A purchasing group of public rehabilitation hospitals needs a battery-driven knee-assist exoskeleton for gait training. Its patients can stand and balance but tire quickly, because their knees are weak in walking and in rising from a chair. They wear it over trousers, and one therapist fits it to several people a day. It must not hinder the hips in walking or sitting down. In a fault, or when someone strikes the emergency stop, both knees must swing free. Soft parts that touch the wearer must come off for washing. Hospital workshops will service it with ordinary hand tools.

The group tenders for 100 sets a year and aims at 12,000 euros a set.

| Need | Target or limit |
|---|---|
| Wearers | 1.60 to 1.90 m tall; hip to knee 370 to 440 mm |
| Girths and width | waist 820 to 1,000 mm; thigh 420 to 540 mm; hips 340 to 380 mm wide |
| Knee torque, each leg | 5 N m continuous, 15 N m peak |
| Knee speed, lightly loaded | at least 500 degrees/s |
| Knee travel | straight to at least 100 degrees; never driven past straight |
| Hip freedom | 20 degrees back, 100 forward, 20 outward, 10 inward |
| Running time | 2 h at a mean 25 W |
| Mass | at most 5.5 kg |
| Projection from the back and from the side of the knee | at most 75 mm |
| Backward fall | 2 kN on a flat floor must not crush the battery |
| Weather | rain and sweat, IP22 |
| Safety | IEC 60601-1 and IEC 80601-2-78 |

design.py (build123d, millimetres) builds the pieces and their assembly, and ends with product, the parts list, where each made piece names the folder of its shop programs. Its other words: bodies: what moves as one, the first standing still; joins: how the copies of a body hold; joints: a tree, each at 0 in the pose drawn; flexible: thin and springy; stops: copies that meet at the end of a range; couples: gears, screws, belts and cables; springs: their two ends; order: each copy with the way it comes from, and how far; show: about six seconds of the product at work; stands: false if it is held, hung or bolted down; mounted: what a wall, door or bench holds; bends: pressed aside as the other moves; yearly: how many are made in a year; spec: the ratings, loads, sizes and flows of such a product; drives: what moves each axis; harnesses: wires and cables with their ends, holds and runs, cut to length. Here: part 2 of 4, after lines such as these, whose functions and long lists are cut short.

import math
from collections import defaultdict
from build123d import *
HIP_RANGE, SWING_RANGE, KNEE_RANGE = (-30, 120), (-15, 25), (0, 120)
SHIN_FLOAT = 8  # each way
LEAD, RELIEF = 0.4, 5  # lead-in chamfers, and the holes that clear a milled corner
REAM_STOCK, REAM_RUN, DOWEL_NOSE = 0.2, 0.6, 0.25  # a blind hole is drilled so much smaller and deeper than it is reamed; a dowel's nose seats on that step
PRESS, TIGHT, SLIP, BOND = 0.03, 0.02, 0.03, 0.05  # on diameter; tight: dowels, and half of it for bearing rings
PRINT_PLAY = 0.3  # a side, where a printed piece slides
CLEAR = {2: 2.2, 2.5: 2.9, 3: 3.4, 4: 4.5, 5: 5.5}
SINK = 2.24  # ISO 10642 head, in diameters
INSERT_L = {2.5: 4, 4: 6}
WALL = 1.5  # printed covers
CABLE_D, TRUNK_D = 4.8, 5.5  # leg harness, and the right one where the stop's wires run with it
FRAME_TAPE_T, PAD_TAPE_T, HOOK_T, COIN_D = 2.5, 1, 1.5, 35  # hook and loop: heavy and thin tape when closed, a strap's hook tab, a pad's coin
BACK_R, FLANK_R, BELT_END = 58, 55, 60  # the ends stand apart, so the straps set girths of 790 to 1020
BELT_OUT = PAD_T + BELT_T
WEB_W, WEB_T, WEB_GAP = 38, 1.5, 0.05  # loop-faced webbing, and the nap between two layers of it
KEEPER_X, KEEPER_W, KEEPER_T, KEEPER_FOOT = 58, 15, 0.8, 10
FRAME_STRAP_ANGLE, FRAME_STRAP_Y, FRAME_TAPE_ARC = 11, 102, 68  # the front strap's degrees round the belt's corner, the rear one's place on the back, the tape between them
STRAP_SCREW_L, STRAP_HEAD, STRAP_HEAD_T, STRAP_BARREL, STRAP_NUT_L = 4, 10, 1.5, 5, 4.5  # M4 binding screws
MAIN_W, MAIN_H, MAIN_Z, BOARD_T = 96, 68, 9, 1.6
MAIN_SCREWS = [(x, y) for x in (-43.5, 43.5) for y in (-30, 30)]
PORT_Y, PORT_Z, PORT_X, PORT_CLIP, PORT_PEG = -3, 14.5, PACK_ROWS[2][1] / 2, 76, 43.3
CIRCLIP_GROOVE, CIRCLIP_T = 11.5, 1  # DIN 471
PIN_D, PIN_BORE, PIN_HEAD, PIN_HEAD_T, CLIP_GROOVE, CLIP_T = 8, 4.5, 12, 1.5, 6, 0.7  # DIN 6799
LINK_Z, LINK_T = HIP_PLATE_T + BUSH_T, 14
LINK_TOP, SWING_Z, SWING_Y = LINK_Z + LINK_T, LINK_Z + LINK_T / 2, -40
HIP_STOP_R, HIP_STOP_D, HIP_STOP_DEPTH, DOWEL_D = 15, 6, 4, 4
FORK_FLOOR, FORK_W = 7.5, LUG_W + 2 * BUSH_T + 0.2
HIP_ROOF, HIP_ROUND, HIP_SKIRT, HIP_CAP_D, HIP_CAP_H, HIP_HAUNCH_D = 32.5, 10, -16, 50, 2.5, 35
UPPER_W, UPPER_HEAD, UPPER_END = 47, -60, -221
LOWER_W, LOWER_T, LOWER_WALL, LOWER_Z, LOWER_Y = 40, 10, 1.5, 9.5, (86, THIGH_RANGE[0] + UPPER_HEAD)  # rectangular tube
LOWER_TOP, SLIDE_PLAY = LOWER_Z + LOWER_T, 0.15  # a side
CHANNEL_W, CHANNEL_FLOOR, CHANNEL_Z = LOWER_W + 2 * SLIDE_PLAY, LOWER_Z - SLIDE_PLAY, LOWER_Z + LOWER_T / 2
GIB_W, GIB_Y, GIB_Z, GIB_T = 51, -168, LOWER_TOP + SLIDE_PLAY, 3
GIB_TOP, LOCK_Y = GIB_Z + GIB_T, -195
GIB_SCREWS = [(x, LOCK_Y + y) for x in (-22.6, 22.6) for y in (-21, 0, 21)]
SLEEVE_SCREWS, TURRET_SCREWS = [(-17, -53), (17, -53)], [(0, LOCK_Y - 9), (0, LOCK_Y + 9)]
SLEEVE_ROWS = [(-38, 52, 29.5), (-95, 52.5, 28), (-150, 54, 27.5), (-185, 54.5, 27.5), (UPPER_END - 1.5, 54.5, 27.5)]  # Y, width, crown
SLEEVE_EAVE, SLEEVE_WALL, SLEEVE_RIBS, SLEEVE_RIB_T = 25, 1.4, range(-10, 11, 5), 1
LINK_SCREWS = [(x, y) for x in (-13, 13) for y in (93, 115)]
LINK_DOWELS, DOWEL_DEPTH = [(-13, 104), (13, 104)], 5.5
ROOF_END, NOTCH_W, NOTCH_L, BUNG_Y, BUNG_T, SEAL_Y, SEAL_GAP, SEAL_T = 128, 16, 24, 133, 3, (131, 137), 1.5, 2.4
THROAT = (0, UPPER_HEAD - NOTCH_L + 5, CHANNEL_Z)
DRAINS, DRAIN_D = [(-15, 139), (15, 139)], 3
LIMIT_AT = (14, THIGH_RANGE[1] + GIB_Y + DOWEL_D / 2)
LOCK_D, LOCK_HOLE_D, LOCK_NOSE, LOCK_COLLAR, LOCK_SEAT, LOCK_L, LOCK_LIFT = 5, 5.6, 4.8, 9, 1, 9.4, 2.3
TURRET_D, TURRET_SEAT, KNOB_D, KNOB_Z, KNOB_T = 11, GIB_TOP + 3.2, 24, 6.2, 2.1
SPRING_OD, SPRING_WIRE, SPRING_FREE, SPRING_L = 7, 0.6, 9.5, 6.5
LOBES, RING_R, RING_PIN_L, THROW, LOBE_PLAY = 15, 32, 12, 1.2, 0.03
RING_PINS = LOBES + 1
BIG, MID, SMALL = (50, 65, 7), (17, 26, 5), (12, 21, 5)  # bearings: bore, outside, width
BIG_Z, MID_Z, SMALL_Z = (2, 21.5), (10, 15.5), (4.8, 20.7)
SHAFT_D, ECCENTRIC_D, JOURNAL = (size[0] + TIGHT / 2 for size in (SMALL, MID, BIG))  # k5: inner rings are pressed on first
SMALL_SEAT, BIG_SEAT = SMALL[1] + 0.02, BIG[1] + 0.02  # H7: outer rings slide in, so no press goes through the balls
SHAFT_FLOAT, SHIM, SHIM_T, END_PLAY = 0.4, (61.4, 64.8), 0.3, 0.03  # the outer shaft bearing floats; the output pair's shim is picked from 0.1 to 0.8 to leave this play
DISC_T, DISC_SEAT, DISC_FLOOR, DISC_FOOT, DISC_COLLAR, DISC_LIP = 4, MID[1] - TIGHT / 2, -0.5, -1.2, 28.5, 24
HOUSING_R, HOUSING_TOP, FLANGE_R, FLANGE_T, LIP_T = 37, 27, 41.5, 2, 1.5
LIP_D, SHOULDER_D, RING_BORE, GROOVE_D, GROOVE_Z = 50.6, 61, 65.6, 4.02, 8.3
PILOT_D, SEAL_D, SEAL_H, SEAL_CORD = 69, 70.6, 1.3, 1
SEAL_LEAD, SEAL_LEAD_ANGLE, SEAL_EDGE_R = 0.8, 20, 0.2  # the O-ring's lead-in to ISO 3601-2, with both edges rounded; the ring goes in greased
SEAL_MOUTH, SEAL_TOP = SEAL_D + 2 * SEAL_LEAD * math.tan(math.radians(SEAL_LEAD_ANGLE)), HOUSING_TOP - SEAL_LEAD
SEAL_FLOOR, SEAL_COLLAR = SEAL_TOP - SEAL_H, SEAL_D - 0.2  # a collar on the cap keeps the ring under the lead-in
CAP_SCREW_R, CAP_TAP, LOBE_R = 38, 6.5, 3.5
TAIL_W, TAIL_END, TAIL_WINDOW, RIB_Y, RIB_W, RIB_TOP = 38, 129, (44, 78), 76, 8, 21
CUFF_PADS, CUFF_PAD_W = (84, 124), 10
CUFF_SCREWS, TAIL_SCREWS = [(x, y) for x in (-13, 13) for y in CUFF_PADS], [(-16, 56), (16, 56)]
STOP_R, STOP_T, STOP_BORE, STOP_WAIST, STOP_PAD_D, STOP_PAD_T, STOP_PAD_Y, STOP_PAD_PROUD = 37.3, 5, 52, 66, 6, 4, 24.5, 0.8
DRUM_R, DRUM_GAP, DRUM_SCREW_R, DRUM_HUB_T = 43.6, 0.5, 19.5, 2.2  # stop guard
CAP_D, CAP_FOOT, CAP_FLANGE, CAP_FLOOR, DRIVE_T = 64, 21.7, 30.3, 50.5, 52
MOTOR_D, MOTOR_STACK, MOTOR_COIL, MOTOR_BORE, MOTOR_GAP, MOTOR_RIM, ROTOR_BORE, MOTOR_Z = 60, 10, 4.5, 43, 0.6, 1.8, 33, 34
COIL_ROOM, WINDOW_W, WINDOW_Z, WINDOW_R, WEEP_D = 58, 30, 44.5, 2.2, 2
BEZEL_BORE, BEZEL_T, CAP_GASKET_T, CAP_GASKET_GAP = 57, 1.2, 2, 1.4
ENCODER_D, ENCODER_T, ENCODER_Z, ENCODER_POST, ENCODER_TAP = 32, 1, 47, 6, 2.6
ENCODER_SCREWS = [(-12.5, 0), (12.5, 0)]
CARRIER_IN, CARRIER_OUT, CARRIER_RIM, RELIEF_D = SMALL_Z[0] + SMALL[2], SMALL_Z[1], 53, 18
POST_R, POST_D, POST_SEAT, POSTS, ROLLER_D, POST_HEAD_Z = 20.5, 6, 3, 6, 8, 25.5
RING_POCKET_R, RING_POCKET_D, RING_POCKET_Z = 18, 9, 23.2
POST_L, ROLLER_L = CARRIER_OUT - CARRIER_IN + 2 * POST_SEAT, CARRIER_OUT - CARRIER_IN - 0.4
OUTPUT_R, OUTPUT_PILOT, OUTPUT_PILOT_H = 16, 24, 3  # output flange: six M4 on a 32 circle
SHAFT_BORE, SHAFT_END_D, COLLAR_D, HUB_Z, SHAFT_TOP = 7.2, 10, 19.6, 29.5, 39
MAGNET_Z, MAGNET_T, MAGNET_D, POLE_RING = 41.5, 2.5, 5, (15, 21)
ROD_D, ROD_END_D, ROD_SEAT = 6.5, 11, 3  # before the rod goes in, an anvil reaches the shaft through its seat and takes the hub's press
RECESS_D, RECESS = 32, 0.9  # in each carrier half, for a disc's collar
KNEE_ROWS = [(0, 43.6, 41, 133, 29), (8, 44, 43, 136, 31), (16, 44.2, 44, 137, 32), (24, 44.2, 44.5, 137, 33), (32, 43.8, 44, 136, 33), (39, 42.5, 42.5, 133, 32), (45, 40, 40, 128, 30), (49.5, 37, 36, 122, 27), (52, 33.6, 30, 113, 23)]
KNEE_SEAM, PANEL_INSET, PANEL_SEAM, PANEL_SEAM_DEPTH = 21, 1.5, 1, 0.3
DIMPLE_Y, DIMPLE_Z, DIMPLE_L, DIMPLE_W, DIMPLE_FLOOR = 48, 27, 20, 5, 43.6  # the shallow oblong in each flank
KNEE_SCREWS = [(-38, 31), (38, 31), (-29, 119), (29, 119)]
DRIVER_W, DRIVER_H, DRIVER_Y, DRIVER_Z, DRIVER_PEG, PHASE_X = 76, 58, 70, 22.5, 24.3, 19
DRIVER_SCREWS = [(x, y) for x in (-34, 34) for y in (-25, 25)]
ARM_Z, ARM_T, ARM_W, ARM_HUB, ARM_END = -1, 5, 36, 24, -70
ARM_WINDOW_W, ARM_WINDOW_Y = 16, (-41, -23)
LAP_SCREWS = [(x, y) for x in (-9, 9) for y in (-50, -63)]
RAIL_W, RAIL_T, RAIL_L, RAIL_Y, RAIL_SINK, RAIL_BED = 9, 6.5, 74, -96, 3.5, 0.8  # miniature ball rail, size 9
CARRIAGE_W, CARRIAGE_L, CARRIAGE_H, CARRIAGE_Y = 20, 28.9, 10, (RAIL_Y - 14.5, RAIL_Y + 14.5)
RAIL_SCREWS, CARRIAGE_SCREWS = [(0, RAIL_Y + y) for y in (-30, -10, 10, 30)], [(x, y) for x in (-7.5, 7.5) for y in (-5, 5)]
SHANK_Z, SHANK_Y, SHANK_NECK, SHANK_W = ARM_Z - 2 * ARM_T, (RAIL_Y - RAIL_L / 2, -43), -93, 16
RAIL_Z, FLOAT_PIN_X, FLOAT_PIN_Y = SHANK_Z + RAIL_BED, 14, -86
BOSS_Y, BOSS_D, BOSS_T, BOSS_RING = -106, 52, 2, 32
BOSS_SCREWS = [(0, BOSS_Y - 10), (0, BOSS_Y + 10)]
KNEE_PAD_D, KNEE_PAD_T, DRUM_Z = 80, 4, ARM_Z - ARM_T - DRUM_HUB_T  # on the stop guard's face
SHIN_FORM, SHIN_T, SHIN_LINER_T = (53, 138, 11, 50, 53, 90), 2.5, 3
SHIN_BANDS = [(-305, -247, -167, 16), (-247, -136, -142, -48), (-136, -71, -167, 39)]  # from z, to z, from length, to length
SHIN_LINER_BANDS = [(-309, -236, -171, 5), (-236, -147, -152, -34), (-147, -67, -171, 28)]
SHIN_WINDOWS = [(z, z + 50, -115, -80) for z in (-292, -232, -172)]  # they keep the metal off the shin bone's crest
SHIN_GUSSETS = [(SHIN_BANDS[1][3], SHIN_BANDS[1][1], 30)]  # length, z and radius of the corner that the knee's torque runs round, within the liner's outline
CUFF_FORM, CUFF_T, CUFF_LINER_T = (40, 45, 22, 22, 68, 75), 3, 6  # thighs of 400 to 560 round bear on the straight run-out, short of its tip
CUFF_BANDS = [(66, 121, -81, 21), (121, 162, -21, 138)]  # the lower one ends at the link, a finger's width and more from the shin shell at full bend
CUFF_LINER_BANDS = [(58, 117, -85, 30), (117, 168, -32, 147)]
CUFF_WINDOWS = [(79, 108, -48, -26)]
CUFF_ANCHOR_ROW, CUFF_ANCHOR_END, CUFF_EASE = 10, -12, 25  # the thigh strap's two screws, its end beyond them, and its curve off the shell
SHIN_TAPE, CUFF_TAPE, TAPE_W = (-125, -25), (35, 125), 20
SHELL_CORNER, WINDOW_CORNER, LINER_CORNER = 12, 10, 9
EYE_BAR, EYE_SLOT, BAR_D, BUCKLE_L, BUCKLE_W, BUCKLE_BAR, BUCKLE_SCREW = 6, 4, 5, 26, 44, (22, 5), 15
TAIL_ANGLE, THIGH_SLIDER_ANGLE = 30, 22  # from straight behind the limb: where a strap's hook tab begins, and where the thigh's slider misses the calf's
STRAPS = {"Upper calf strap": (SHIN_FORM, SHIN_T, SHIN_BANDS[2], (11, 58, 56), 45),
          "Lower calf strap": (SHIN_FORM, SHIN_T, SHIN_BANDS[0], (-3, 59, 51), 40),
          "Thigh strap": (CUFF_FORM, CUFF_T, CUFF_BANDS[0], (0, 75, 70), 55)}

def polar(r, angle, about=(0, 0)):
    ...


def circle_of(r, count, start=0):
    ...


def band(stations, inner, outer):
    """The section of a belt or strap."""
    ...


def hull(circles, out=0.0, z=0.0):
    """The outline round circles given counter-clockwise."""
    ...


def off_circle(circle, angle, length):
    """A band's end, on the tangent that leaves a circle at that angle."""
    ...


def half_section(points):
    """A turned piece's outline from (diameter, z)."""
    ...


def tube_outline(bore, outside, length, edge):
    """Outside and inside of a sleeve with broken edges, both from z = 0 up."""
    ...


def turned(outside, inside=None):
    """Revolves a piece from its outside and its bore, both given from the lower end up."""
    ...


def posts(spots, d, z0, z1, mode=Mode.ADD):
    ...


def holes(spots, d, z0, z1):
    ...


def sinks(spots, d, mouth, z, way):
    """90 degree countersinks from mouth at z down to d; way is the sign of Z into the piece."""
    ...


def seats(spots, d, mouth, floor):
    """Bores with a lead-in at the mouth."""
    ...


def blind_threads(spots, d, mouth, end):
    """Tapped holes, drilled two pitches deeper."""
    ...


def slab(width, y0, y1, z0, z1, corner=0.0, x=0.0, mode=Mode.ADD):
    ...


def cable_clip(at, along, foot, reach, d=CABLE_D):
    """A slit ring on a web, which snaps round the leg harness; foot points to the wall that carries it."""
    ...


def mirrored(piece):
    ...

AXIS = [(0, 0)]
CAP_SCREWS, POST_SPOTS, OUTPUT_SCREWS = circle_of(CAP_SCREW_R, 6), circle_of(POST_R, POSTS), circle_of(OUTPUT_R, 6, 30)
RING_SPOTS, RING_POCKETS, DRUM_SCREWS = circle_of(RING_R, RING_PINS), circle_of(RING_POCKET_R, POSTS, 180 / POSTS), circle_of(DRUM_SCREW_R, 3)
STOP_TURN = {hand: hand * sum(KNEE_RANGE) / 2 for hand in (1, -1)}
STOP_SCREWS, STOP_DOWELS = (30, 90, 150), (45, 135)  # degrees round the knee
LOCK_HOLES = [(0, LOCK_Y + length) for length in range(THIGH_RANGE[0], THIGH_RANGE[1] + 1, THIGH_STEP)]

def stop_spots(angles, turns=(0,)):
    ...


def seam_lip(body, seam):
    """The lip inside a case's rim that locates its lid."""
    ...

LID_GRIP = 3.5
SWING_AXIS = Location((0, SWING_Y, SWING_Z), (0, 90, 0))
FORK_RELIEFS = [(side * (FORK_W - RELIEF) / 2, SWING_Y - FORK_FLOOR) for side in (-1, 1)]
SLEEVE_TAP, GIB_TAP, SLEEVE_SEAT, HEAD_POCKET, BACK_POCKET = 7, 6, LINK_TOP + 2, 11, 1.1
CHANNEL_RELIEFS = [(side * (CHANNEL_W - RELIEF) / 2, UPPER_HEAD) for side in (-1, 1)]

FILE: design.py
def make_upper_thigh_link():
    with BuildPart() as link:
        with BuildSketch(Plane.XY.offset(LINK_Z)):
            half = [(GIB_W / 2, UPPER_END), (GIB_W / 2, GIB_Y), (UPPER_W / 2, GIB_Y + 10), (UPPER_W / 2, SWING_Y)]
            Polygon(*half, *[(-x, y) for x, y in half[::-1]], align=None)
        extrude(amount=LINK_T)
        with Locations(SWING_AXIS):
            Cylinder(LINK_T / 2, UPPER_W)
            seats(AXIS, PIN_D, -UPPER_W / 2, UPPER_W / 2)
        slab(FORK_W, SWING_Y - FORK_FLOOR, 0, LINK_Z, LINK_TOP, mode=Mode.SUBTRACT)
        holes(FORK_RELIEFS, RELIEF, LINK_Z, LINK_TOP)  # corner reliefs
        slab(GIB_W, UPPER_END, UPPER_HEAD, GIB_Z, LINK_TOP, mode=Mode.SUBTRACT)
        slab(CHANNEL_W, UPPER_END, UPPER_HEAD, CHANNEL_FLOOR, LINK_TOP, mode=Mode.SUBTRACT)
        holes(CHANNEL_RELIEFS, RELIEF, CHANNEL_FLOOR, LINK_TOP)  # corner reliefs
        slab(28, UPPER_END + 9, GIB_Y - 9, LINK_Z, LINK_TOP, 8, mode=Mode.SUBTRACT)
        slab(34, GIB_Y + 4, UPPER_HEAD - 8, LINK_Z, LINK_Z + BACK_POCKET, 8, mode=Mode.SUBTRACT)
        slab(24, UPPER_HEAD + 3, SWING_Y - FORK_FLOOR - 3.5, LINK_Z, LINK_Z + HEAD_POCKET, 2.8, mode=Mode.SUBTRACT)
        blind_threads(SLEEVE_SCREWS, 3, LINK_TOP, LINK_TOP - SLEEVE_TAP)
        blind_threads(GIB_SCREWS, 2.5, GIB_Z, GIB_Z - GIB_TAP)
    return link.part


def make_link_gib():  # closes the channel to a box round the lower link, and guides the lock pin
    with BuildPart() as gib:
        slab(GIB_W, UPPER_END, GIB_Y, GIB_Z, GIB_TOP, 2)
        for side in (-1, 1):
            slab(9, LOCK_Y - 17, LOCK_Y + 17, GIB_Z, GIB_TOP, 4, x=side * 11.5, mode=Mode.SUBTRACT)
        seats([(0, LOCK_Y)], LOCK_D, GIB_TOP, GIB_Z)
        holes(TURRET_SCREWS, 2.5, GIB_Z, GIB_TOP)
        holes(GIB_SCREWS, CLEAR[2.5], GIB_Z, GIB_TOP)
        sinks(GIB_SCREWS, CLEAR[2.5], 2.5 * SINK, GIB_TOP, -1)
    return gib.part


BORE_W, BORE_T = LOWER_W - 2 * LOWER_WALL, LOWER_T - 2 * LOWER_WALL


def make_lower_thigh_link():  # a closed tube, stiff in twist; the harness lies in waves inside it
    with BuildPart() as link:
        slab(LOWER_W, *LOWER_Y, LOWER_Z, LOWER_TOP)
        slab(BORE_W, *LOWER_Y, LOWER_Z + LOWER_WALL, LOWER_TOP - LOWER_WALL, mode=Mode.SUBTRACT)
        slab(BORE_W, LOWER_Y[0] - 10, ROOF_END, CHANNEL_Z, LOWER_TOP, 5, mode=Mode.SUBTRACT)
        slab(NOTCH_W, LOWER_Y[1] - NOTCH_L, LOWER_Y[1] + 10, LOWER_Z, LOWER_TOP, 7, mode=Mode.SUBTRACT)  # through roof and floor, to clear the cover's throat clip
        holes(LOCK_HOLES, LOCK_HOLE_D, CHANNEL_Z, LOWER_TOP)
        holes(LINK_SCREWS, CLEAR[5], LOWER_Z, CHANNEL_Z)
        holes(LINK_DOWELS, DOWEL_D + SLIP, LOWER_Z, CHANNEL_Z)
        holes(DRAINS, DRAIN_D, LOWER_Z, CHANNEL_Z)
        seats([LIMIT_AT], DOWEL_D - TIGHT, LOWER_TOP, LOWER_Z)
    return link.part


def make_link_bung():  # grips the harness, and turns water out through the drains above it
    with BuildPart() as bung:
        Box(BORE_W, BORE_T, BUNG_T)
        Hole(CABLE_D / 2 - 0.2)
    return bung.part


LOCK_STEM, LOCK_TAP = LOCK_D - 0.06, 7
LOCK_PIN = [(LOCK_STEM - 0.4, -LOCK_NOSE), (LOCK_STEM, 0.2 - LOCK_NOSE), (LOCK_STEM, 0), (LOCK_COLLAR, 0), (LOCK_COLLAR, LOCK_SEAT), (LOCK_STEM, LOCK_SEAT), (LOCK_STEM, LOCK_L - 0.3), (LOCK_STEM - 0.6, LOCK_L)]


def make_lock_pin():  # flat-ended: the knob holds it right out, and let go it drops into the next hole
    with BuildPart() as pin:
        turned(LOCK_PIN)
        blind_threads(AXIS, 2.5, LOCK_L, LOCK_L - LOCK_TAP)
    return pin.part


def make_lock_spring():
    with BuildPart() as spring:
        posts(AXIS, SPRING_OD, 0, SPRING_L)
        holes(AXIS, SPRING_OD - 2 * SPRING_WIRE, 0, SPRING_L)
    return spring.part


def make_lock_knob():
    top = LOCK_L + KNOB_T
    with BuildPart() as knob:
        turned([(TURRET_D + 5, KNOB_Z), (KNOB_D, LOCK_L), (KNOB_D, top), (KNOB_D - 1.2, top + 0.6), (KNOB_D - 4.8, top + 0.6), (KNOB_D - 6, top)],
               [(TURRET_D + 0.8, KNOB_Z), (TURRET_D + 0.8, LOCK_L), (CLEAR[2.5], LOCK_L), (CLEAR[2.5], top)])
        sinks(AXIS, CLEAR[2.5], 2.5 * SINK, top, -1)
    return knob.part


def sleeve_body(wall=0.0):
    with BuildPart() as body:
        for y, width, crown in SLEEVE_ROWS:
            half = width / 2 - wall
            with BuildSketch(Plane.XZ.offset(-y)):
                with BuildLine():
                    Polyline((-half, SLEEVE_EAVE - wall), (-half, LINK_Z - wall), (half, LINK_Z - wall), (half, SLEEVE_EAVE - wall))
                    ThreePointArc((half, SLEEVE_EAVE - wall), (0, crown - wall), (-half, SLEEVE_EAVE - wall))
                make_face()
                fillet(vertices().group_by(Axis.Y)[-1], 4 - wall)
        loft()
    return body.part


def make_link_cover():
    skin, room, lock = sleeve_body(), sleeve_body(SLEEVE_WALL), [(0, LOCK_Y)]
    with BuildPart() as vault:
        add(room)
        slab(2 * GIB_W, UPPER_END - PRINT_PLAY, UPPER_HEAD, 0, HIP_ROOF, mode=Mode.INTERSECT)
        for x in SLEEVE_RIBS:  # they keep the harness from climbing onto the tube
            slab(SLEEVE_RIB_T, GIB_Y + 2, THROAT[1], LOWER_TOP + 0.5, HIP_ROOF, x=x, mode=Mode.SUBTRACT)
    with BuildPart() as mouth:
        add(room)
        slab(18, SWING_Y - 11, 0, LINK_Z, HIP_ROOF, 6, mode=Mode.INTERSECT)
    with BuildPart() as cover:
        add(skin)
        slab(UPPER_W + 2 * PRINT_PLAY, UPPER_HEAD - 1, 0, 0, LINK_TOP, mode=Mode.SUBTRACT)
        add(vault.part, mode=Mode.SUBTRACT)
        slab(LOWER_W + 1, UPPER_END - 10, UPPER_END, 0, LOWER_TOP + 0.5, mode=Mode.SUBTRACT)
        slab(2 * UPPER_W, SWING_Y - FORK_FLOOR - 0.5, 0, 0, SLEEVE_SEAT + 0.4, mode=Mode.SUBTRACT)  # leaves a hood over the hinge
        with BuildSketch(Plane.XZ):  # grips the harness on the link's head
            with Locations((0, LINK_TOP)):
                SlotOverall(2 * CABLE_D + 0.2, CABLE_D + 0.1, rotation=90)
        extrude(amount=-UPPER_HEAD + 1, mode=Mode.SUBTRACT)
        add(mouth.part, mode=Mode.SUBTRACT)
        cable_clip(THROAT, (0, 1, 0), (0, 0, 1), SLEEVE_ROWS[1][2] - CHANNEL_Z - 0.5)  # lines the harness up with the tube's bore, and enters its notch
        holes(SLEEVE_SCREWS, CLEAR[3], LINK_TOP, HIP_ROOF)
        holes(SLEEVE_SCREWS, 6.2, SLEEVE_SEAT, HIP_ROOF)
        slab(TURRET_D + 2, LOCK_Y - 13.5, LOCK_Y + 13.5, GIB_TOP, SLEEVE_ROWS[-1][2] - 0.7, 5)  # the lock's turret, under the knob
        posts(lock, TURRET_D, GIB_TOP, GIB_TOP + LOCK_L - 0.4)
        for d, depth in ((LOCK_COLLAR + 0.6, LOCK_SEAT + LOCK_LIFT), (SPRING_OD + 0.5, LOCK_SEAT + SPRING_L), (LOCK_D + 0.5, LOCK_L)):
            holes(lock, d, GIB_TOP, GIB_TOP + depth)
        holes(TURRET_SCREWS, CLEAR[2.5], GIB_TOP, HIP_ROOF)
        holes(TURRET_SCREWS, 5.2, TURRET_SEAT, HIP_ROOF)
    return cover.part


# ---------------------------------------------------------------- Knee drive
def lobed_outline():
    """Housing and cap: a ring with a lobe at each screw."""
    with BuildSketch() as outline:
        Circle(HOUSING_R)
        with Locations(*CAP_SCREWS):
            Circle(LOBE_R)
        fillet([v for v in outline.vertices() if abs(math.hypot(v.X, v.Y) - HOUSING_R) < 0.01], 5.5)
    return outline.sketch


STOP_THREADS, STOP_SEATS = stop_spots(STOP_SCREWS, STOP_TURN.values()), stop_spots(STOP_DOWELS, STOP_TURN.values())


def make_ring_housing():  # one housing for both sides, so it has the holes for both places of the stop plate
    outline = lobed_outline()
    with BuildPart() as housing:
        with BuildSketch(Plane.XY.offset(FLANGE_T)) as base:
            Circle(FLANGE_R + 0.1)
            Rectangle(TAIL_W, TAIL_END, align=(Align.CENTER, Align.MIN))
            fillet([v for v in base.vertices() if v.Y > 1], 6)
            with Locations((0, sum(TAIL_WINDOW) / 2)):  # the rib bridges its end
                RectangleRounded(26, TAIL_WINDOW[1] - TAIL_WINDOW[0], 6, mode=Mode.SUBTRACT)
            with Locations((0, LINK_DOWELS[0][1])):
                RectangleRounded(15, 40, 6, mode=Mode.SUBTRACT)
        extrude(amount=LOWER_Z - FLANGE_T)
        with BuildSketch():  # the cuff seats on these, metal on metal
            with Locations(*[(0, y) for y in CUFF_PADS]):
                Rectangle(TAIL_W, CUFF_PAD_W)
            add(base.sketch_local, mode=Mode.INTERSECT)
        extrude(amount=FLANGE_T)
        posts(AXIS, 2 * FLANGE_R, 0, FLANGE_T)
        extrude(outline.moved(Pos(0, 0, LOWER_Z)), HOUSING_TOP - LOWER_Z)
        slab(TAIL_W - 2, RIB_Y - RIB_W / 2, RIB_Y + RIB_W / 2, LOWER_Z, RIB_TOP, 2)  # takes the driver's heat
        holes(AXIS, LIP_D, 0, LIP_T)  # labyrinth round the carrier
        holes(AXIS, SHOULDER_D, LIP_T, BIG_Z[0])
        holes(AXIS, BIG_SEAT, BIG_Z[0], BIG_Z[1])
        holes(AXIS, RING_BORE, BIG_Z[0] + BIG[2], BIG_Z[1])
        sinks(AXIS, BIG_SEAT, RING_BORE, BIG_Z[0] + BIG[2], -1)
        holes(AXIS, PILOT_D, BIG_Z[1], HOUSING_TOP)
        holes(AXIS, SEAL_D, SEAL_FLOOR, HOUSING_TOP)
        with Locations((0, 0, SEAL_TOP + SEAL_LEAD / 2)):
            Cone(SEAL_D / 2, SEAL_MOUTH / 2, SEAL_LEAD, mode=Mode.SUBTRACT)
        fillet(housing.faces().filter_by(GeomType.CONE).sort_by(Axis.Z)[-1].edges().filter_by(GeomType.CIRCLE), SEAL_EDGE_R)
        seats(RING_SPOTS, GROOVE_D, BIG_Z[1], GROOVE_Z)
        holes(RING_SPOTS, DOWEL_D - REAM_STOCK, GROOVE_Z - REAM_RUN, GROOVE_Z)
        blind_threads(CAP_SCREWS, 3, HOUSING_TOP, HOUSING_TOP - CAP_TAP)
        blind_threads(STOP_THREADS, 3, 0, CAP_TAP)
        holes(LINK_SCREWS, 5, 0, LOWER_Z)
        holes(CUFF_SCREWS, 4, 0, LOWER_Z)
        holes(TAIL_SCREWS, 3, 0, LOWER_Z)
        for spots, mouth, inward in ((STOP_SEATS, 0, 1), (LINK_DOWELS, LOWER_Z, -1)):
            seats(spots, DOWEL_D - TIGHT, mouth, mouth + inward * DOWEL_DEPTH)
            holes(spots, DOWEL_D - REAM_STOCK, mouth, mouth + inward * (DOWEL_DEPTH + REAM_RUN))
    return housing.part


STATOR_TOP, RING_TOP = MOTOR_Z + MOTOR_STACK, BIG_Z[1] + BIG[2]
CAP_SHOULDER = RING_TOP + SHIM_T + END_PLAY
MOTOR_CAP = ([(PILOT_D - SLIP - 0.6, CAP_FOOT), (PILOT_D - SLIP, CAP_FOOT + 1), (PILOT_D - SLIP, SEAL_TOP), (SEAL_COLLAR, SEAL_TOP), (SEAL_COLLAR, HOUSING_TOP), (2 * FLANGE_R + 1, HOUSING_TOP),
              (2 * FLANGE_R + 1, CAP_FLANGE), (CAP_D, CAP_FLANGE), (CAP_D, DRIVE_T - LEAD), (CAP_D - 2 * LEAD, DRIVE_T)],
             [(BIG_SEAT + 2 * LEAD, CAP_FOOT), (BIG_SEAT, CAP_FOOT + LEAD), (BIG_SEAT, CAP_SHOULDER), (SHOULDER_D, CAP_SHOULDER), (MOTOR_D + BOND, CAP_SHOULDER + 1),
              (MOTOR_D + BOND, STATOR_TOP), (COIL_ROOM, STATOR_TOP), (COIL_ROOM, CAP_FLOOR), (0, CAP_FLOOR), (0, DRIVE_T)])


def lead_window():
    """For the motor's leads and the encoder's cable."""
    with BuildSketch(Plane.XZ) as window:
        with Locations((0, (WINDOW_Z + CAP_FLOOR) / 2)):
            RectangleRounded(WINDOW_W, CAP_FLOOR - WINDOW_Z, WINDOW_R)
    return window.sketch


def make_motor_cap():
    outline, window = lobed_outline(), lead_window()
    with BuildPart() as cap:
        turned(*MOTOR_CAP)
        extrude(outline, DRIVE_T, mode=Mode.INTERSECT)
        holes(CAP_SCREWS, CLEAR[3], HOUSING_TOP, CAP_FLANGE)
        extrude(window, -CAP_D, mode=Mode.SUBTRACT)
        with Locations(Plane.XZ.location):  # condensation weeps out underneath, to the cover's drain
            holes([(0, ENCODER_Z)], WEEP_D, 0, CAP_D)
        posts(ENCODER_SCREWS, ENCODER_POST, ENCODER_Z + ENCODER_T, CAP_FLOOR)
        blind_threads(ENCODER_SCREWS, 2, ENCODER_Z, ENCODER_Z + ENCODER_T + ENCODER_TAP)
    return cap.part


def make_cap_gasket():  # closed-cell foam, as cut: the cover's bezel squeezes it onto the cap's face by 30%
    with BuildPart() as gasket:
        posts(AXIS, CAP_D, 0, CAP_GASKET_T)
        holes(AXIS, BEZEL_BORE, 0, CAP_GASKET_T)
    return gasket.part


def lobe_point(angle, grow=0.0):
    """The disc's flank: the path of a ring pin's centre, less the pin's radius."""
    t = math.radians(angle)
    x, y = RING_R * math.cos(t) - THROW * math.cos(RING_PINS * t), RING_R * math.sin(t) - THROW * math.sin(RING_PINS * t)
    nx, ny = RING_R * math.cos(t) - THROW * RING_PINS * math.cos(RING_PINS * t), RING_R * math.sin(t) - THROW * RING_PINS * math.sin(RING_PINS * t)
    step = (DOWEL_D / 2 + LOBE_PLAY - grow) / math.hypot(nx, ny)
    return x - step * nx, y - step * ny


def lobe_arcs(grow=0.0, lobes=LOBES):
    """The flanks as arcs through three points, within 0.005 of the cycloid."""
    knots = [0.0, 0.04, 0.1, 0.19, 0.34, 0.66, 0.81, 0.9, 0.96, 1.0]
    return [[lobe_point((lobe + part) * 360 / LOBES, grow) for part in (a, (a + b) / 2, b)] for lobe in range(lobes) for a, b in zip(knots, knots[1:])]


ROLLER_HOLE = ROLLER_D + 2 * THROW + 0.05
DISC_HOLES, DISC_HOLE_D = circle_of(22.5, POSTS, 180 / POSTS), 8  # save weight and hold grease


def make_cycloid_disc():
    with BuildPart() as disc:
        with BuildSketch():
            with BuildLine():
                for arc in lobe_arcs():
                    ThreePointArc(*arc)
            make_face()
        extrude(amount=DISC_T)
        posts(AXIS, DISC_COLLAR, DISC_FOOT, 0)
        seats(AXIS, DISC_SEAT, DISC_T, DISC_FLOOR)  # the bearing is pressed home on a lip
        holes(AXIS, DISC_LIP, DISC_FOOT, 0)
        holes(DISC_HOLES, DISC_HOLE_D, 0, DISC_T)
        holes(POST_SPOTS, ROLLER_HOLE, 0, DISC_T)
    return disc.part


def shaft_outline(middle, stock=0.0):
    """The concentric part of the eccentric shaft; stock is left on the journals for grinding."""
    journal, end = SHAFT_D + stock, SHAFT_END_D + PRESS + stock
    return [(journal - 2 * LEAD, SMALL_Z[0]), (journal, SMALL_Z[0] + LEAD), (journal, CARRIER_IN), (14, CARRIER_IN), (14, MID_Z[0]), *middle, (14, MID_Z[1] + MID[2]), (14, CARRIER_OUT),
            (journal, CARRIER_OUT), (journal, HUB_Z - 0.3), (journal - 0.6, HUB_Z), (end, HUB_Z), (end, SHAFT_TOP - LEAD), (end - 2 * LEAD, SHAFT_TOP)]


def make_eccentric_shaft():
    with BuildPart() as shaft:
        turned(shaft_outline([]))
        posts(AXIS, COLLAR_D, MID_Z[0] + MID[2], MID_Z[1])
        for z, throw in zip(MID_Z, (THROW, -THROW)):
            posts([(throw, 0)], ECCENTRIC_D, z, z + MID[2])
        holes(AXIS, SHAFT_BORE, 0, SHAFT_TOP)
    return shaft.part


PILOT_Z, FLOAT_Z = ARM_Z - OUTPUT_PILOT_H, CARRIER_OUT + SMALL[2] + SHAFT_FLOAT

OUTPUT_CARRIER = ([(OUTPUT_PILOT - SLIP - 2 * LEAD, PILOT_Z), (OUTPUT_PILOT - SLIP, PILOT_Z + LEAD), (OUTPUT_PILOT - SLIP, ARM_Z), (JOURNAL - 2 * LEAD, ARM_Z), (JOURNAL, ARM_Z + LEAD),
                   (JOURNAL, BIG_Z[0] + BIG[2]), (CARRIER_RIM, BIG_Z[0] + BIG[2]), (CARRIER_RIM, CARRIER_IN)],
                  [(ROD_END_D, PILOT_Z), (ROD_END_D, ROD_SEAT), (RELIEF_D, ROD_SEAT), (RELIEF_D, SMALL_Z[0]), (SMALL_SEAT, SMALL_Z[0]), (SMALL_SEAT, CARRIER_IN - RECESS - LEAD),
                   (SMALL_SEAT + 2 * LEAD, CARRIER_IN - RECESS), (RECESS_D, CARRIER_IN - RECESS), (RECESS_D, CARRIER_IN)])
CARRIER_RING = ([(CARRIER_RIM, CARRIER_OUT), (CARRIER_RIM, BIG_Z[1]), (JOURNAL, BIG_Z[1]), (JOURNAL, RING_TOP - LEAD), (JOURNAL - 2 * LEAD, RING_TOP)],
                [(RECESS_D, CARRIER_OUT), (RECESS_D, CARRIER_OUT + RECESS), (SMALL_SEAT + 2 * LEAD, CARRIER_OUT + RECESS), (SMALL_SEAT, CARRIER_OUT + RECESS + LEAD),
                 (SMALL_SEAT, FLOAT_Z), (RELIEF_D, FLOAT_Z), (RELIEF_D, RING_TOP)])


def make_output_carrier():
    with BuildPart() as carrier:
        turned(*OUTPUT_CARRIER)
        seats(POST_SPOTS, POST_D, CARRIER_IN, CARRIER_IN - POST_SEAT)
        holes(POST_SPOTS, 3, ARM_Z, CARRIER_IN)
        holes(OUTPUT_SCREWS, 4, ARM_Z, CARRIER_IN)
    return carrier.part


def make_carrier_ring():
    with BuildPart() as ring:
        turned(*CARRIER_RING)
        seats(POST_SPOTS, POST_D, CARRIER_OUT, CARRIER_OUT + POST_SEAT)
        holes(POST_SPOTS, CLEAR[3], CARRIER_OUT, RING_TOP)
        holes(POST_SPOTS, 6, POST_HEAD_Z, RING_TOP)
        holes(RING_POCKETS, RING_POCKET_D, RING_POCKET_Z, RING_TOP)  # blind, so the grease stays in the gear
    return ring.part


OUTPUT_PIN, OUTPUT_ROLLER = tube_outline(3.2, POST_D - 0.01, POST_L, 0.3), tube_outline(POST_D + SLIP, ROLLER_D, ROLLER_L, 0.3)


def make_output_pin():
    with BuildPart() as pin:
        turned(*OUTPUT_PIN)
    return pin.part


def make_output_roller():
    with BuildPart() as roller:
        turned(*OUTPUT_ROLLER)
    return roller.part


ROTOR_Z, HUB_WEB, HUB_RIM, HUB_BOSS = MOTOR_Z - 2, HUB_Z + 3, 29, 18
ROTOR_HUB = ([(ROTOR_BORE + 3, HUB_Z), (ROTOR_BORE + 3, ROTOR_Z), (ROTOR_BORE - BOND, ROTOR_Z), (ROTOR_BORE - BOND, STATOR_TOP - LEAD), (ROTOR_BORE - BOND - 2 * LEAD, STATOR_TOP)],
             [(SHAFT_END_D + 0.6, HUB_Z), (SHAFT_END_D, HUB_Z + 0.3), (SHAFT_END_D, STATOR_TOP)])


def make_rotor_hub():
    with BuildPart() as hub:
        turned(*ROTOR_HUB)
        seat = POLE_RING[0] - BOND
        revolve(half_section([(seat, STATOR_TOP), (seat, MAGNET_Z), (HUB_BOSS, MAGNET_Z), (HUB_BOSS, HUB_WEB), (HUB_RIM, HUB_WEB), (HUB_RIM, STATOR_TOP)]), Axis.Z, mode=Mode.SUBTRACT)
    return hub.part


ROD_CUP = MAGNET_Z + 1.5
ENCODER_ROD = ([(ROD_END_D + 2, PILOT_Z - 1), (ROD_END_D + 2, PILOT_Z), (ROD_END_D - SLIP, PILOT_Z), (ROD_END_D - SLIP, ROD_SEAT - LEAD), (ROD_END_D - SLIP - 2 * LEAD, ROD_SEAT), (ROD_D, ROD_SEAT), (ROD_D, ROD_CUP)],
               [(0, PILOT_Z - 1), (0, MAGNET_Z), (MAGNET_D + BOND, MAGNET_Z), (MAGNET_D + BOND, ROD_CUP)])


def make_encoder_rod():  # brings the knee's angle through the hollow shaft
    with BuildPart() as rod:
        turned(*ENCODER_ROD)
    return rod.part


ARM_ENDS = {side: Rot(0, 0, side * (KNEE_RANGE[1] - KNEE_RANGE[0]) / 2) for side in (-1, 1)}
STOP_PADS = [tuple((end * Pos(side * (ARM_W / 2 + STOP_PAD_D / 2 - STOP_PAD_PROUD), -STOP_PAD_Y)).position)[:2] for side, end in ARM_ENDS.items()]


def make_stop_plate():  # the arm's edge lands flat on its ends, so the drive cannot take the knee past straight
    with BuildPart() as plate:
        with BuildSketch():
            Circle(FLANGE_R)
            Circle(STOP_BORE / 2, mode=Mode.SUBTRACT)
            with Locations(*ARM_ENDS.values(), Rot(0, 0, -20), Rot(0, 0, 20)):
                Rectangle(ARM_W, 2 * FLANGE_R, align=(Align.CENTER, Align.MAX), mode=Mode.SUBTRACT)
            with BuildSketch(mode=Mode.SUBTRACT):
                Circle(STOP_WAIST / 2)
                Rectangle(STOP_WAIST, 24, mode=Mode.SUBTRACT)
                fillet(vertices(), 2.5)
            with Locations(*STOP_PADS):
                Circle(STOP_PAD_D / 2, mode=Mode.SUBTRACT)
        extrude(amount=-STOP_T)
        holes(stop_spots(STOP_DOWELS), DOWEL_D + SLIP, -STOP_T, 0)
        holes(stop_spots(STOP_SCREWS), CLEAR[3], -STOP_T, 0)
        sinks(stop_spots(STOP_SCREWS), CLEAR[3], 3 * SINK, -STOP_T, 1)
    return plate.part


def make_stop_pad():  # stands proud of the stop plate and only softens the landing
    with BuildPart() as pad:
        posts(AXIS, STOP_PAD_D, 0, STOP_PAD_T)
    return pad.part


def make_stop_guard():  # a closed drum that turns with the arm, so that both stops meet inside it
    floor = ARM_Z - ARM_T
    with BuildPart() as guard:
        posts(AXIS, 2 * DRUM_R, floor - WALL, -DRUM_GAP)
        fillet(guard.edges().sort_by(Axis.Z)[0], WALL)
        posts(AXIS, 2 * ARM_HUB, DRUM_Z, floor)
        seats(AXIS, 2 * (DRUM_R - WALL), -DRUM_GAP, floor)
        slab(ARM_W + 2 * PRINT_PLAY, ARM_END, 0, floor, 0, mode=Mode.SUBTRACT)
        slab(ARM_W + 2 * PRINT_PLAY, ARM_END, SHANK_Y[1] + 2 * PRINT_PLAY, DRUM_Z, 0, mode=Mode.SUBTRACT)
        holes(DRUM_SCREWS, CLEAR[2.5], DRUM_Z, 0)
        sinks(DRUM_SCREWS, CLEAR[2.5], 2.5 * SINK, DRUM_Z, 1)
    return guard.part


def knee_outline(r, half, end, corner):
    return [(0, 0, r), (half - corner, end - corner, corner), (corner - half, end - corner, corner)]


def knee_body(wall=0.0):
    with BuildPart() as body:
        loft([hull(knee_outline(*row), -wall, 0.75 * wall + z * (1 - 1.5 * wall / DRIVE_T)) for z, *row in KNEE_ROWS])
    return body.part


DRIVER_POSTS = [(x, y + DRIVER_Y) for x, y in DRIVER_SCREWS]


def make_knee_inner_cover():
    skin, room, lip = knee_body(), knee_body(WALL), seam_lip(knee_body, KNEE_SEAM)
    with BuildPart() as cover:
        add(skin)
        add(room, mode=Mode.SUBTRACT)
        split(bisect_by=Plane.XY.offset(KNEE_SEAM), keep=Keep.BOTTOM)
        add(split(lip, Plane.XZ.offset(-FLANGE_R + 3), Keep.BOTTOM, mode=Mode.PRIVATE))
        holes(AXIS, 2 * FLANGE_R + 0.8, -1, LOWER_Z + 1)
        slab(LOWER_W + 2 * SEAL_GAP, TAIL_END - 5, TAIL_END + 20, LOWER_Z - SEAL_GAP, DRIVE_T, mode=Mode.SUBTRACT)
        for y in CUFF_PADS:
            slab(TAIL_W + 2 * PRINT_PLAY, y - CUFF_PAD_W / 2 - PRINT_PLAY, y + CUFF_PAD_W / 2 + PRINT_PLAY, 0, FLANGE_T, mode=Mode.SUBTRACT)
        posts(TAIL_SCREWS, 10, 1, FLANGE_T)
        holes(TAIL_SCREWS, CLEAR[3], 0, FLANGE_T)
        sinks(TAIL_SCREWS, CLEAR[3], 3 * SINK, 0, 1)
        with Locations(Location((0, -FLANGE_R, CHANNEL_Z), (90, 0, 0))):  # drain
            holes(AXIS, DRAIN_D, 0, 4)
        posts(DRIVER_POSTS, 6.5, 1, DRIVER_Z)
        holes(DRIVER_POSTS, 3.5, DRIVER_Z, DRIVER_Z - 6)
        posts(KNEE_SCREWS, 7.6, 1, KNEE_SEAM)
        holes(KNEE_SCREWS, 8.4, KNEE_SEAM, KNEE_SEAM + 2)
        holes(KNEE_SCREWS, CLEAR[2.5], 0, KNEE_SEAM)
        holes(KNEE_SCREWS, 5.2, -1, KNEE_SEAM - LID_GRIP)
    return cover.part


def make_knee_outer_cover():
    skin, room, half = knee_body(), knee_body(WALL), knee_body(WALL / 2)
    with BuildPart() as bosses:
        posts(KNEE_SCREWS, 7.6, KNEE_SEAM, DRIVE_T)
        add(half, mode=Mode.INTERSECT)
    with BuildPart() as cover:
        add(skin)
        add(room, mode=Mode.SUBTRACT)
        split(bisect_by=Plane.XY.offset(KNEE_SEAM))
        add(bosses.part)
        holes(KNEE_SCREWS, 3.5, KNEE_SEAM, KNEE_SEAM + 7)
        face, lip = knee_outline(*KNEE_ROWS[-1][1:]), DRIVE_T + CAP_GASKET_GAP
        extrude(hull(face, -PANEL_INSET, DRIVE_T) - hull(face, -PANEL_INSET - PANEL_SEAM, DRIVE_T), PANEL_SEAM_DEPTH, dir=(0, 0, -1), mode=Mode.SUBTRACT)  # the seam round the face
        turned([(CAP_D + 5.4, DRIVE_T - 1), (CAP_D + 2, lip + BEZEL_T)])  # the bezel round the cap
        holes(AXIS, CAP_D + 2 * PRINT_PLAY, CAP_FLANGE, lip)
        seats(AXIS, BEZEL_BORE, lip + BEZEL_T, lip)
        for side in (-1, 1):
            with BuildSketch(Plane.YZ.offset(side * DIMPLE_FLOOR)):
                with Locations((DIMPLE_Y, DIMPLE_Z)):
                    SlotOverall(DIMPLE_L, DIMPLE_W)
            extrude(amount=side * WALL, mode=Mode.SUBTRACT)
    return cover.part


def board(width, height, screws, pegs):
    with BuildPart() as bare:
        slab(width, -height / 2, height / 2, 0, BOARD_T, 3)
        holes(screws, 2.7, 0, BOARD_T)
        holes(pegs, 3, 0, BOARD_T)  # for the pegs of the Micro-Fit 3.0 sockets
    return bare.part


def make_main_board():
    return board(MAIN_W, MAIN_H, MAIN_SCREWS, [(-PORT_PEG, PORT_Y), (PORT_PEG, PORT_Y)])


def make_driver_board():
    return board(DRIVER_W, DRIVER_H, DRIVER_SCREWS, [(0, DRIVER_PEG)])


def make_encoder_board():
    with BuildPart() as bare:
        posts(AXIS, ENCODER_D, 0, ENCODER_T)
        holes(ENCODER_SCREWS, CLEAR[2], 0, ENCODER_T)
    return bare.part


# ---------------------------------------------------------------- Shank
def make_output_arm():
    with BuildPart() as arm:
        with BuildSketch(Plane.XY.offset(ARM_Z)) as plan:
            Circle(ARM_HUB)
            Rectangle(ARM_W, -ARM_END, align=(Align.CENTER, Align.MAX))
            fillet([v for v in plan.vertices() if v.Y < -1], 6)
        extrude(amount=-ARM_T)
        holes(AXIS, OUTPUT_PILOT, ARM_Z - ARM_T, ARM_Z)
        slab(ARM_WINDOW_W, *ARM_WINDOW_Y, ARM_Z - ARM_T, ARM_Z, 5, mode=Mode.SUBTRACT)  # under the stop guard
        holes(DRUM_SCREWS, 2.5, ARM_Z - ARM_T, ARM_Z)
        holes(OUTPUT_SCREWS + LAP_SCREWS, CLEAR[4], ARM_Z - ARM_T, ARM_Z)
        sinks(OUTPUT_SCREWS, CLEAR[4], 4 * SINK, ARM_Z - ARM_T, 1)
        sinks(LAP_SCREWS, CLEAR[4], 4 * SINK, ARM_Z, -1)
    return arm.part


FLOAT_PINS = {hand: (hand * FLOAT_PIN_X, FLOAT_PIN_Y) for hand in (1, -1)}


def make_shank_link():  # one link for both sides, so it has both holes for the pin that ends the float
    with BuildPart() as link:
        with BuildSketch(Plane.XY.offset(SHANK_Z)):
            half = [(SHANK_W / 2, SHANK_Y[0]), (SHANK_W / 2, SHANK_NECK - 3), (ARM_W / 2, SHANK_NECK + 3), (ARM_W / 2, SHANK_Y[1])]
            Polygon(*half, *[(-x, y) for x, y in half[::-1]], align=None)
            fillet(vertices(), 3)
        extrude(amount=ARM_T)
        slab(RAIL_W + BOND, SHANK_Y[0] - 5, RAIL_Y + RAIL_L / 2 + 4, SHANK_Z, RAIL_Z, 3.5, mode=Mode.SUBTRACT)  # the rail's bed
        holes(LAP_SCREWS, 4, SHANK_Z, SHANK_Z + ARM_T)
        holes(RAIL_SCREWS + BOSS_SCREWS, 3, SHANK_Z, SHANK_Z + ARM_T)
        seats(FLOAT_PINS.values(), DOWEL_D - TIGHT, SHANK_Z, SHANK_Z + ARM_T)
    return link.part


def make_shin_cap():  # the round boss, over the rail and its carriages
    face, rim = SHANK_Z + ARM_T, RAIL_Z - CARRIAGE_H + 1
    with BuildPart() as cap:
        posts([(0, BOSS_Y)], BOSS_D, rim, face + BOSS_T)
        fillet(cap.edges().sort_by(Axis.Z)[-1], 1.5)
        holes([(0, BOSS_Y)], BOSS_D - 2 * WALL, rim, face)
        with BuildSketch(Plane.XY.offset(face + BOSS_T)):  # the ring round its middle
            with Locations((0, BOSS_Y)):
                Circle(BOSS_RING / 2)
                Circle(BOSS_RING / 2 - PANEL_SEAM, mode=Mode.SUBTRACT)
        extrude(amount=-2 * PANEL_SEAM_DEPTH, mode=Mode.SUBTRACT)
        slab(CARRIAGE_W + 1, BOSS_Y - BOSS_D, BOSS_Y, rim, face, mode=Mode.SUBTRACT)
        slab(ARM_W + 1, BOSS_Y, BOSS_Y + BOSS_D, rim, face, mode=Mode.SUBTRACT)
        holes(BOSS_SCREWS, CLEAR[3], face, face + BOSS_T)
        sinks(BOSS_SCREWS, CLEAR[3], 3 * SINK, face + BOSS_T, -1)
    return cap.part


def make_knee_pad():
    with BuildPart() as pad:
        posts(AXIS, KNEE_PAD_D, 0, KNEE_PAD_T)
    return pad.part


# ---------------------------------------------------------------- Cuffs and straps
def bend_lines(form):
    """The lengths at which the front bend ends and begins, and the rear one begins and ends."""
    front, turn, ahead, behind, rear, rear_turn = form
    return -ahead - math.radians(turn) * front, -ahead, behind, behind + math.radians(rear_turn) * rear


def round_limb(form, length, out=0.0):
    """The place so far along a shell's inner face, and so far out from it."""
    front, turn, ahead, behind, rear, rear_turn = form
    if length > behind:
        angle = min(rear_turn, math.degrees((length - behind) / rear))
        return polar(length - behind - math.radians(angle) * rear, angle, polar(rear + out, angle - 90, (behind, rear)))
    angle = min(turn, max(0, math.degrees((-ahead - length) / front)))
    return polar(-ahead - length - math.radians(angle) * front, 180 - angle, polar(front + out, -90 - angle, (-ahead, front)))


def on_shell(form, length, z, out=0.0, hand=1):
    """A frame there, with Z outward and X toward the buckle's end."""
    (x, y), (ox, oy) = round_limb(form, length, out), round_limb(form, length, out + 1)
    return Plane((hand * x, y, z), (hand * (oy - y), x - ox, 0), (hand * (ox - x), oy - y, 0)).location


def wrap(form, bands, inner, outer, corner=0.0):
    """A sheet round the limb, made of bands, with all corners rounded."""
    lines = bend_lines(form)
    with BuildPart() as sheet:
        for z0, z1, start, end in bands:
            knots = [start, *(line for line in lines if start < line < end), end]
            with BuildSketch(Plane.XY.offset(z0)):
                with BuildLine():
                    for a, b in zip(knots, knots[1:]):
                        for out in (inner, outer):
                            points = [round_limb(form, length, out) for length in (a, (a + b) / 2, b)]
                            ThreePointArc(*points) if lines[0] <= a < lines[1] or lines[2] <= a < lines[3] else Line(*points[::2])
                    for length in (start, end):
                        Line(round_limb(form, length, inner), round_limb(form, length, outer))
                make_face()
            extrude(amount=z1 - z0, dir=(0, 0, 1))
        if corner:
            tips = [(*round_limb(form, length, (inner + outer) / 2), z) for z0, z1, *ends in bands for length in ends for z in (z0, z1)]
            fillet([e for e in sheet.edges() if any(math.dist(tuple(e.center()), tip) < 0.01 for tip in tips)], corner)
    return sheet.part


def strap_places(strap):
    """A strap's z, and the lengths to its buckle's middle and to the slot that it is drawn through."""
    z0, z1, start, end = STRAPS[strap][2]
    return (z0 + z1) / 2, start + 1 + BUCKLE_L / 2, end - EYE_BAR - EYE_SLOT / 2


def buckle_seat(strap, hand=1):
    (form, thickness, *_), (z, buckle, _) = STRAPS[strap], strap_places(strap)
    return on_shell(form, buckle, z, thickness, hand)


def buckle_screws(*straps):
    return [(buckle, z + side * BUCKLE_SCREW, 3) for z, buckle, _ in map(strap_places, straps) for side in (-1, 1)]


def strap_slots(*straps):
    return [(slot, z, EYE_SLOT, WEB_W + EYE_SLOT) for z, _, slot in map(strap_places, straps)]


CALF_STRAPS = ["Upper calf strap", "Lower calf strap"]
SHIN_SCREWS = [(x, middle + y) for middle in CARRIAGE_Y for x, y in CARRIAGE_SCREWS]
FLOAT_SLOT = FLOAT_PIN_X, FLOAT_PIN_Y, DOWEL_D + 0.6, 2 * SHIN_FLOAT + DOWEL_D
CUFF_ANCHORS = [(0, strap_places("Thigh strap")[0] + side * CUFF_ANCHOR_ROW) for side in (-1, 1)]
# form, bands, gussets, windows, thickness, slots (length, z, width, height), countersunk screws and tapped holes (length, z, size)
SHIN_SHELL = SHIN_FORM, SHIN_BANDS, SHIN_GUSSETS, SHIN_WINDOWS, SHIN_T, [FLOAT_SLOT] + strap_slots(*CALF_STRAPS), [(x, y, 3) for x, y in SHIN_SCREWS] + buckle_screws(*CALF_STRAPS), []
THIGH_SHELL = CUFF_FORM, CUFF_BANDS, [], CUFF_WINDOWS, CUFF_T, [], [(x, y, 4) for x, y in CUFF_SCREWS] + buckle_screws("Thigh strap"), [(x, y, 4) for x, y in CUFF_ANCHORS]


def corner_gusset(form, thickness, length, z, radius):
    """Fills the inside corner under a band to a wide radius."""
    patch = wrap(form, [(z - radius, z, length, length + 2 * radius)], 0, thickness)
    with BuildPart() as gusset:
        add(patch)
        with BuildSketch(Plane(on_shell(form, length, z))):
            RectangleRounded(3 * radius, 3 * radius, radius, align=(Align.MAX, Align.MIN))
        extrude(amount=2 * radius, both=True, mode=Mode.SUBTRACT)
    return gusset.part


def limb_shell(form, bands, gussets, windows, thickness, slots, screws, threads):
    """Rolled aluminium, as it carries the knee's torque to the limb."""
    blank, openings = wrap(form, bands, 0, thickness, SHELL_CORNER), wrap(form, windows, -1, thickness + 1, WINDOW_CORNER)
    fills = [corner_gusset(form, thickness, *corner) for corner in gussets]
    with BuildPart() as shell:
        add([blank, *fills])
        add(openings, mode=Mode.SUBTRACT)
        for length, z, width, height in slots:
            with BuildSketch(Plane(on_shell(form, length, z))):
                SlotOverall(height, width, rotation=90)
            extrude(amount=thickness + 1, both=True, mode=Mode.SUBTRACT)
        for length, z, d in screws:
            with Locations(on_shell(form, length, z)):
                holes(AXIS, CLEAR[d], 0, thickness)
                sinks(AXIS, CLEAR[d], d * SINK, 0, 1)
        for length, z, d in threads:
            with Locations(on_shell(form, length, z)):
                holes(AXIS, d, 0, thickness)
    return shell.part


def make_left_shin_shell():
    return limb_shell(*SHIN_SHELL)


def make_right_shin_shell():
    return mirrored(make_left_shin_shell())


def make_left_thigh_shell():
    return limb_shell(*THIGH_SHELL)


def make_right_thigh_shell():
    return mirrored(make_left_thigh_shell())


def make_left_shin_liner():
    return wrap(SHIN_FORM, SHIN_LINER_BANDS, -PAD_TAPE_T - SHIN_LINER_T, -PAD_TAPE_T, LINER_CORNER)


def make_right_shin_liner():
    return mirrored(make_left_shin_liner())


def make_left_thigh_liner():
    return wrap(CUFF_FORM, CUFF_LINER_BANDS, -PAD_TAPE_T - CUFF_LINER_T, -PAD_TAPE_T, LINER_CORNER)


def make_right_thigh_liner():
    return mirrored(make_left_thigh_liner())


def hook_arc(strap):
    *_, limb, length = STRAPS[strap]
    return math.degrees(length / (limb[2] + WEB_T / 2 + HOOK_T))


def strap_course(strap):
    """A calf strap runs from the tail on its hook tab through the shell's slot, back round the limb to the buckle, and is there sewn on itself.
    The thigh strap runs from its screws inside the shell round the limb to the buckle, and back over itself to its hook tab."""
    form, thickness, (*_, end), limb, _ = STRAPS[strap]
    bar = (*tuple((buckle_seat(strap) * Pos(BUCKLE_BAR[0], 0, BUCKLE_BAR[1])).position)[:2], -(BAR_D + WEB_T) / 2 - WEB_GAP)
    tail, over = ((*limb[:2], -limb[2] - WEB_T - gap) for gap in (HOOK_T, WEB_GAP))
    if strap not in CALF_STRAPS:
        ease = (form[3], CUFF_EASE, CUFF_EASE - WEB_T / 2)
        return [(CUFF_ANCHOR_END, WEB_T / 2, 0), ease, limb, bar, tail, off_circle(tail, TAIL_ANGLE - hook_arc(strap), -3)]
    eye = (*round_limb(form, end - EYE_BAR / 2, thickness / 2), -(math.hypot(EYE_BAR, thickness) + WEB_T) / 2)
    sewn = math.degrees(math.atan2(bar[1] - limb[1], bar[0] - limb[0])) - 62
    return [off_circle(tail, TAIL_ANGLE, 3), tail, eye, limb, bar, over, off_circle(over, sewn, -3)]


def leg_strap(name):
    with BuildPart() as strap:
        extrude(band(strap_course(name), -WEB_T / 2, WEB_T / 2), WEB_W / 2, both=True)
    return strap.part


def make_upper_calf_strap():
    return leg_strap("Upper calf strap")


def make_lower_calf_strap():
    return leg_strap("Lower calf strap")


def make_thigh_strap():
    blank = leg_strap("Thigh strap")
    with BuildPart() as strap:
        add(blank)
        with Locations(Plane.XZ.location):
            holes([(0, -CUFF_ANCHOR_ROW), (0, CUFF_ANCHOR_ROW)], CLEAR[4], -WEB_T, 0)
    return strap.part


# ---------------------------------------------------------------- Bought parts
def make_buckle_base():
    with BuildPart() as base:
        slab(BUCKLE_L, -BUCKLE_W / 2, BUCKLE_W / 2, 0, 4.5, 4)
        turned([(12, 4.5), (12, 5.5), (15, 7)])  # the hook that the clasp catches on
        holes([(0, -BUCKLE_SCREW), (0, BUCKLE_SCREW)], 3, 0, 4.5)
    return base.part


def make_buckle_clasp():
    with BuildPart() as clasp:
        slab(BUCKLE_L + 4, -BUCKLE_W / 2 - 2, BUCKLE_W / 2 + 2, 4.5, 9, 4)
        fillet(clasp.edges().group_by(Axis.Z)[-1], 1.5)
        slab(16, -15, 15, 8.2, 9, 3, mode=Mode.SUBTRACT)
        revolve(half_section([(0, 4.5), (12.1, 4.5), (12.1, 5.5), (15.1, 7), (0, 7)]), Axis.Z, mode=Mode.SUBTRACT)
        for side in (-1, 1):
            extrude(Plane.XZ.offset(side * (WEB_W / 2 + 1)) * hull([(13, 6.8, 1.7), (*BUCKLE_BAR, 3.2)]), 3, dir=(0, -side, 0))
        with Locations(Location((BUCKLE_BAR[0], 0, BUCKLE_BAR[1]), (90, 0, 0))):
            Cylinder(BAR_D / 2, WEB_W + 4)
        with Locations(Location((-18, 0, 13.5), (0, 55, 0))):  # pull loop
            Torus(8, 1.2)
    return clasp.part


def make_strap_slider():
    with BuildPart() as slider:
        for side in (-1, 1):
            with BuildSketch(Plane.XY.offset(side * (WEB_W / 2 + 0.5))):
                with Locations((1.6, 0)):
                    RectangleRounded(8.5, 22, 2.5)
            extrude(amount=side * 3.5)
            with Locations((1.5 * WEB_T + HOOK_T + 0.5, side * 8)):
                Box(2, 3, WEB_W + 2)
        with Locations((-WEB_T / 2 - 0.8, 0)):
            Box(1.6, 3, WEB_W + 2)
    return slider.part


def make_strap_hook(strap):  # sewn under a strap's tail, it grips the loop face anywhere along the strap
    r = STRAPS[strap][3][2] + WEB_T / 2
    with BuildPart() as tab:
        with BuildSketch(Plane.XZ):
            with Locations((r, 0)):
                Rectangle(HOOK_T, WEB_W, align=(Align.MIN, Align.CENTER))
        revolve(axis=-Axis.Z, revolution_arc=hook_arc(strap))
    return tab.part


def make_waist_keeper():  # an elastic loop on the belt: it stows the tail, folded double on a slim wearer
    layers, outward = 2 * WEB_T + WEB_GAP, (Align.MIN, Align.CENTER)
    with BuildPart() as keeper:
        with BuildSketch(Plane.YZ):
            Rectangle(layers + KEEPER_T, WEB_W + 2 * KEEPER_T, align=outward)
            Rectangle(KEEPER_T, WEB_W + 2 * KEEPER_FOOT, align=outward)
            Rectangle(layers, WEB_W, align=outward, mode=Mode.SUBTRACT)
        extrude(amount=KEEPER_W / 2, both=True)
    return keeper.part


def make_strap_screw():
    return screw([(4, 0), (STRAP_HEAD, 0), (STRAP_HEAD, STRAP_HEAD_T / 2), (STRAP_HEAD - 2, STRAP_HEAD_T)], 4, STRAP_SCREW_L, 2)


def make_strap_nut():
    with BuildPart() as nut:
        turned([(STRAP_HEAD, 0), (STRAP_HEAD, STRAP_HEAD_T), (STRAP_BARREL, STRAP_HEAD_T), (STRAP_BARREL, STRAP_NUT_L)], [(4, 0), (4, STRAP_NUT_L)])
    return nut.part


def make_frame_tape():
    with BuildPart() as tape:
        with BuildSketch(Plane.XZ):
            with Locations((BACK_R + BELT_OUT, 0)):
                Rectangle(FRAME_TAPE_T, WEB_W, align=(Align.MIN, Align.CENTER))
        revolve(axis=-Axis.Z, revolution_arc=FRAME_TAPE_ARC)
    return tape.part


def make_liner_tape(form, ends):
    return wrap(form, [(-TAPE_W / 2, TAPE_W / 2, *ends)], -PAD_TAPE_T, 0)


def make_pad_coin():
    with BuildPart() as coin:
        posts(AXIS, COIN_D, -PAD_TAPE_T, 0)
    return coin.part


def screw(head, d, length, key):
    """head: its outline (diameter, z) from the shank up."""
    with BuildPart() as part:
        turned([(0.76 * d, -length), (d, 0.12 * d - length), *head])
        with BuildSketch(Plane.XY.offset(head[-1][1])):
            RegularPolygon(key / 2, 6, major_radius=False)
        extrude(amount=-0.45 * d, mode=Mode.SUBTRACT)
    return part.part


def make_cap_screw(d, length):  # ISO 4762
    head, key = {2: (3.8, 1.5), 2.5: (4.5, 2), 3: (5.5, 2.5)}[d]
    return screw([(d, 0), (head, 0), (head, 0.9 * d), (head - 0.16 * d, d)], d, length, key)


def make_button_screw(d, length):  # ISO 7380
    return screw([(d, 0), (1.9 * d, 0), (1.9 * d, 0.08 * d), (1.72 * d, 0.22 * d), (1.35 * d, 0.42 * d), (0.85 * d, 0.55 * d)], d, length, d / 2 + 0.5)


def make_sunk_screw(d, length):  # ISO 10642
    return screw([(d, (1 - SINK) * d / 2), (SINK * d, 0)], d, length, d / 2 + 0.5)


def make_insert(d):
    with BuildPart() as insert:
        posts(AXIS, d + 1, -INSERT_L[d], 0)
        holes(AXIS, d, -INSERT_L[d], 0)
    return insert.part


def make_dowel(d, length):  # ISO 8734
    with BuildPart() as pin:
        turned([(d - 0.35, 0), (d, 0.6), (d, length - 0.3), (d - 0.6, length)])
    return pin.part


def make_pin_clip():  # DIN 6799
    with BuildPart() as clip:
        with BuildSketch():
            Circle(6)
            Circle(CLIP_GROOVE / 2, mode=Mode.SUBTRACT)
            Rectangle(6, 5.3, align=(Align.MIN, Align.CENTER), mode=Mode.SUBTRACT)
        extrude(amount=CLIP_T)
    return clip.part


def make_circlip():  # DIN 471
    with BuildPart() as clip:
        with BuildSketch():
            with Locations((0, 0.4)):
                Circle(7.2)
            with Locations((0, -3.5)):
                Rectangle(10, 9, align=(Align.CENTER, Align.MAX))  # lugs
            Circle(9, mode=Mode.INTERSECT)
            Circle(CIRCLIP_GROOVE / 2, mode=Mode.SUBTRACT)
            Rectangle(3.3, 10, align=(Align.CENTER, Align.MAX), mode=Mode.SUBTRACT)
            with Locations((-3.3, -6.5), (3.3, -6.5)):
                Circle(0.85, mode=Mode.SUBTRACT)
        extrude(amount=CIRCLIP_T)
    return clip.part
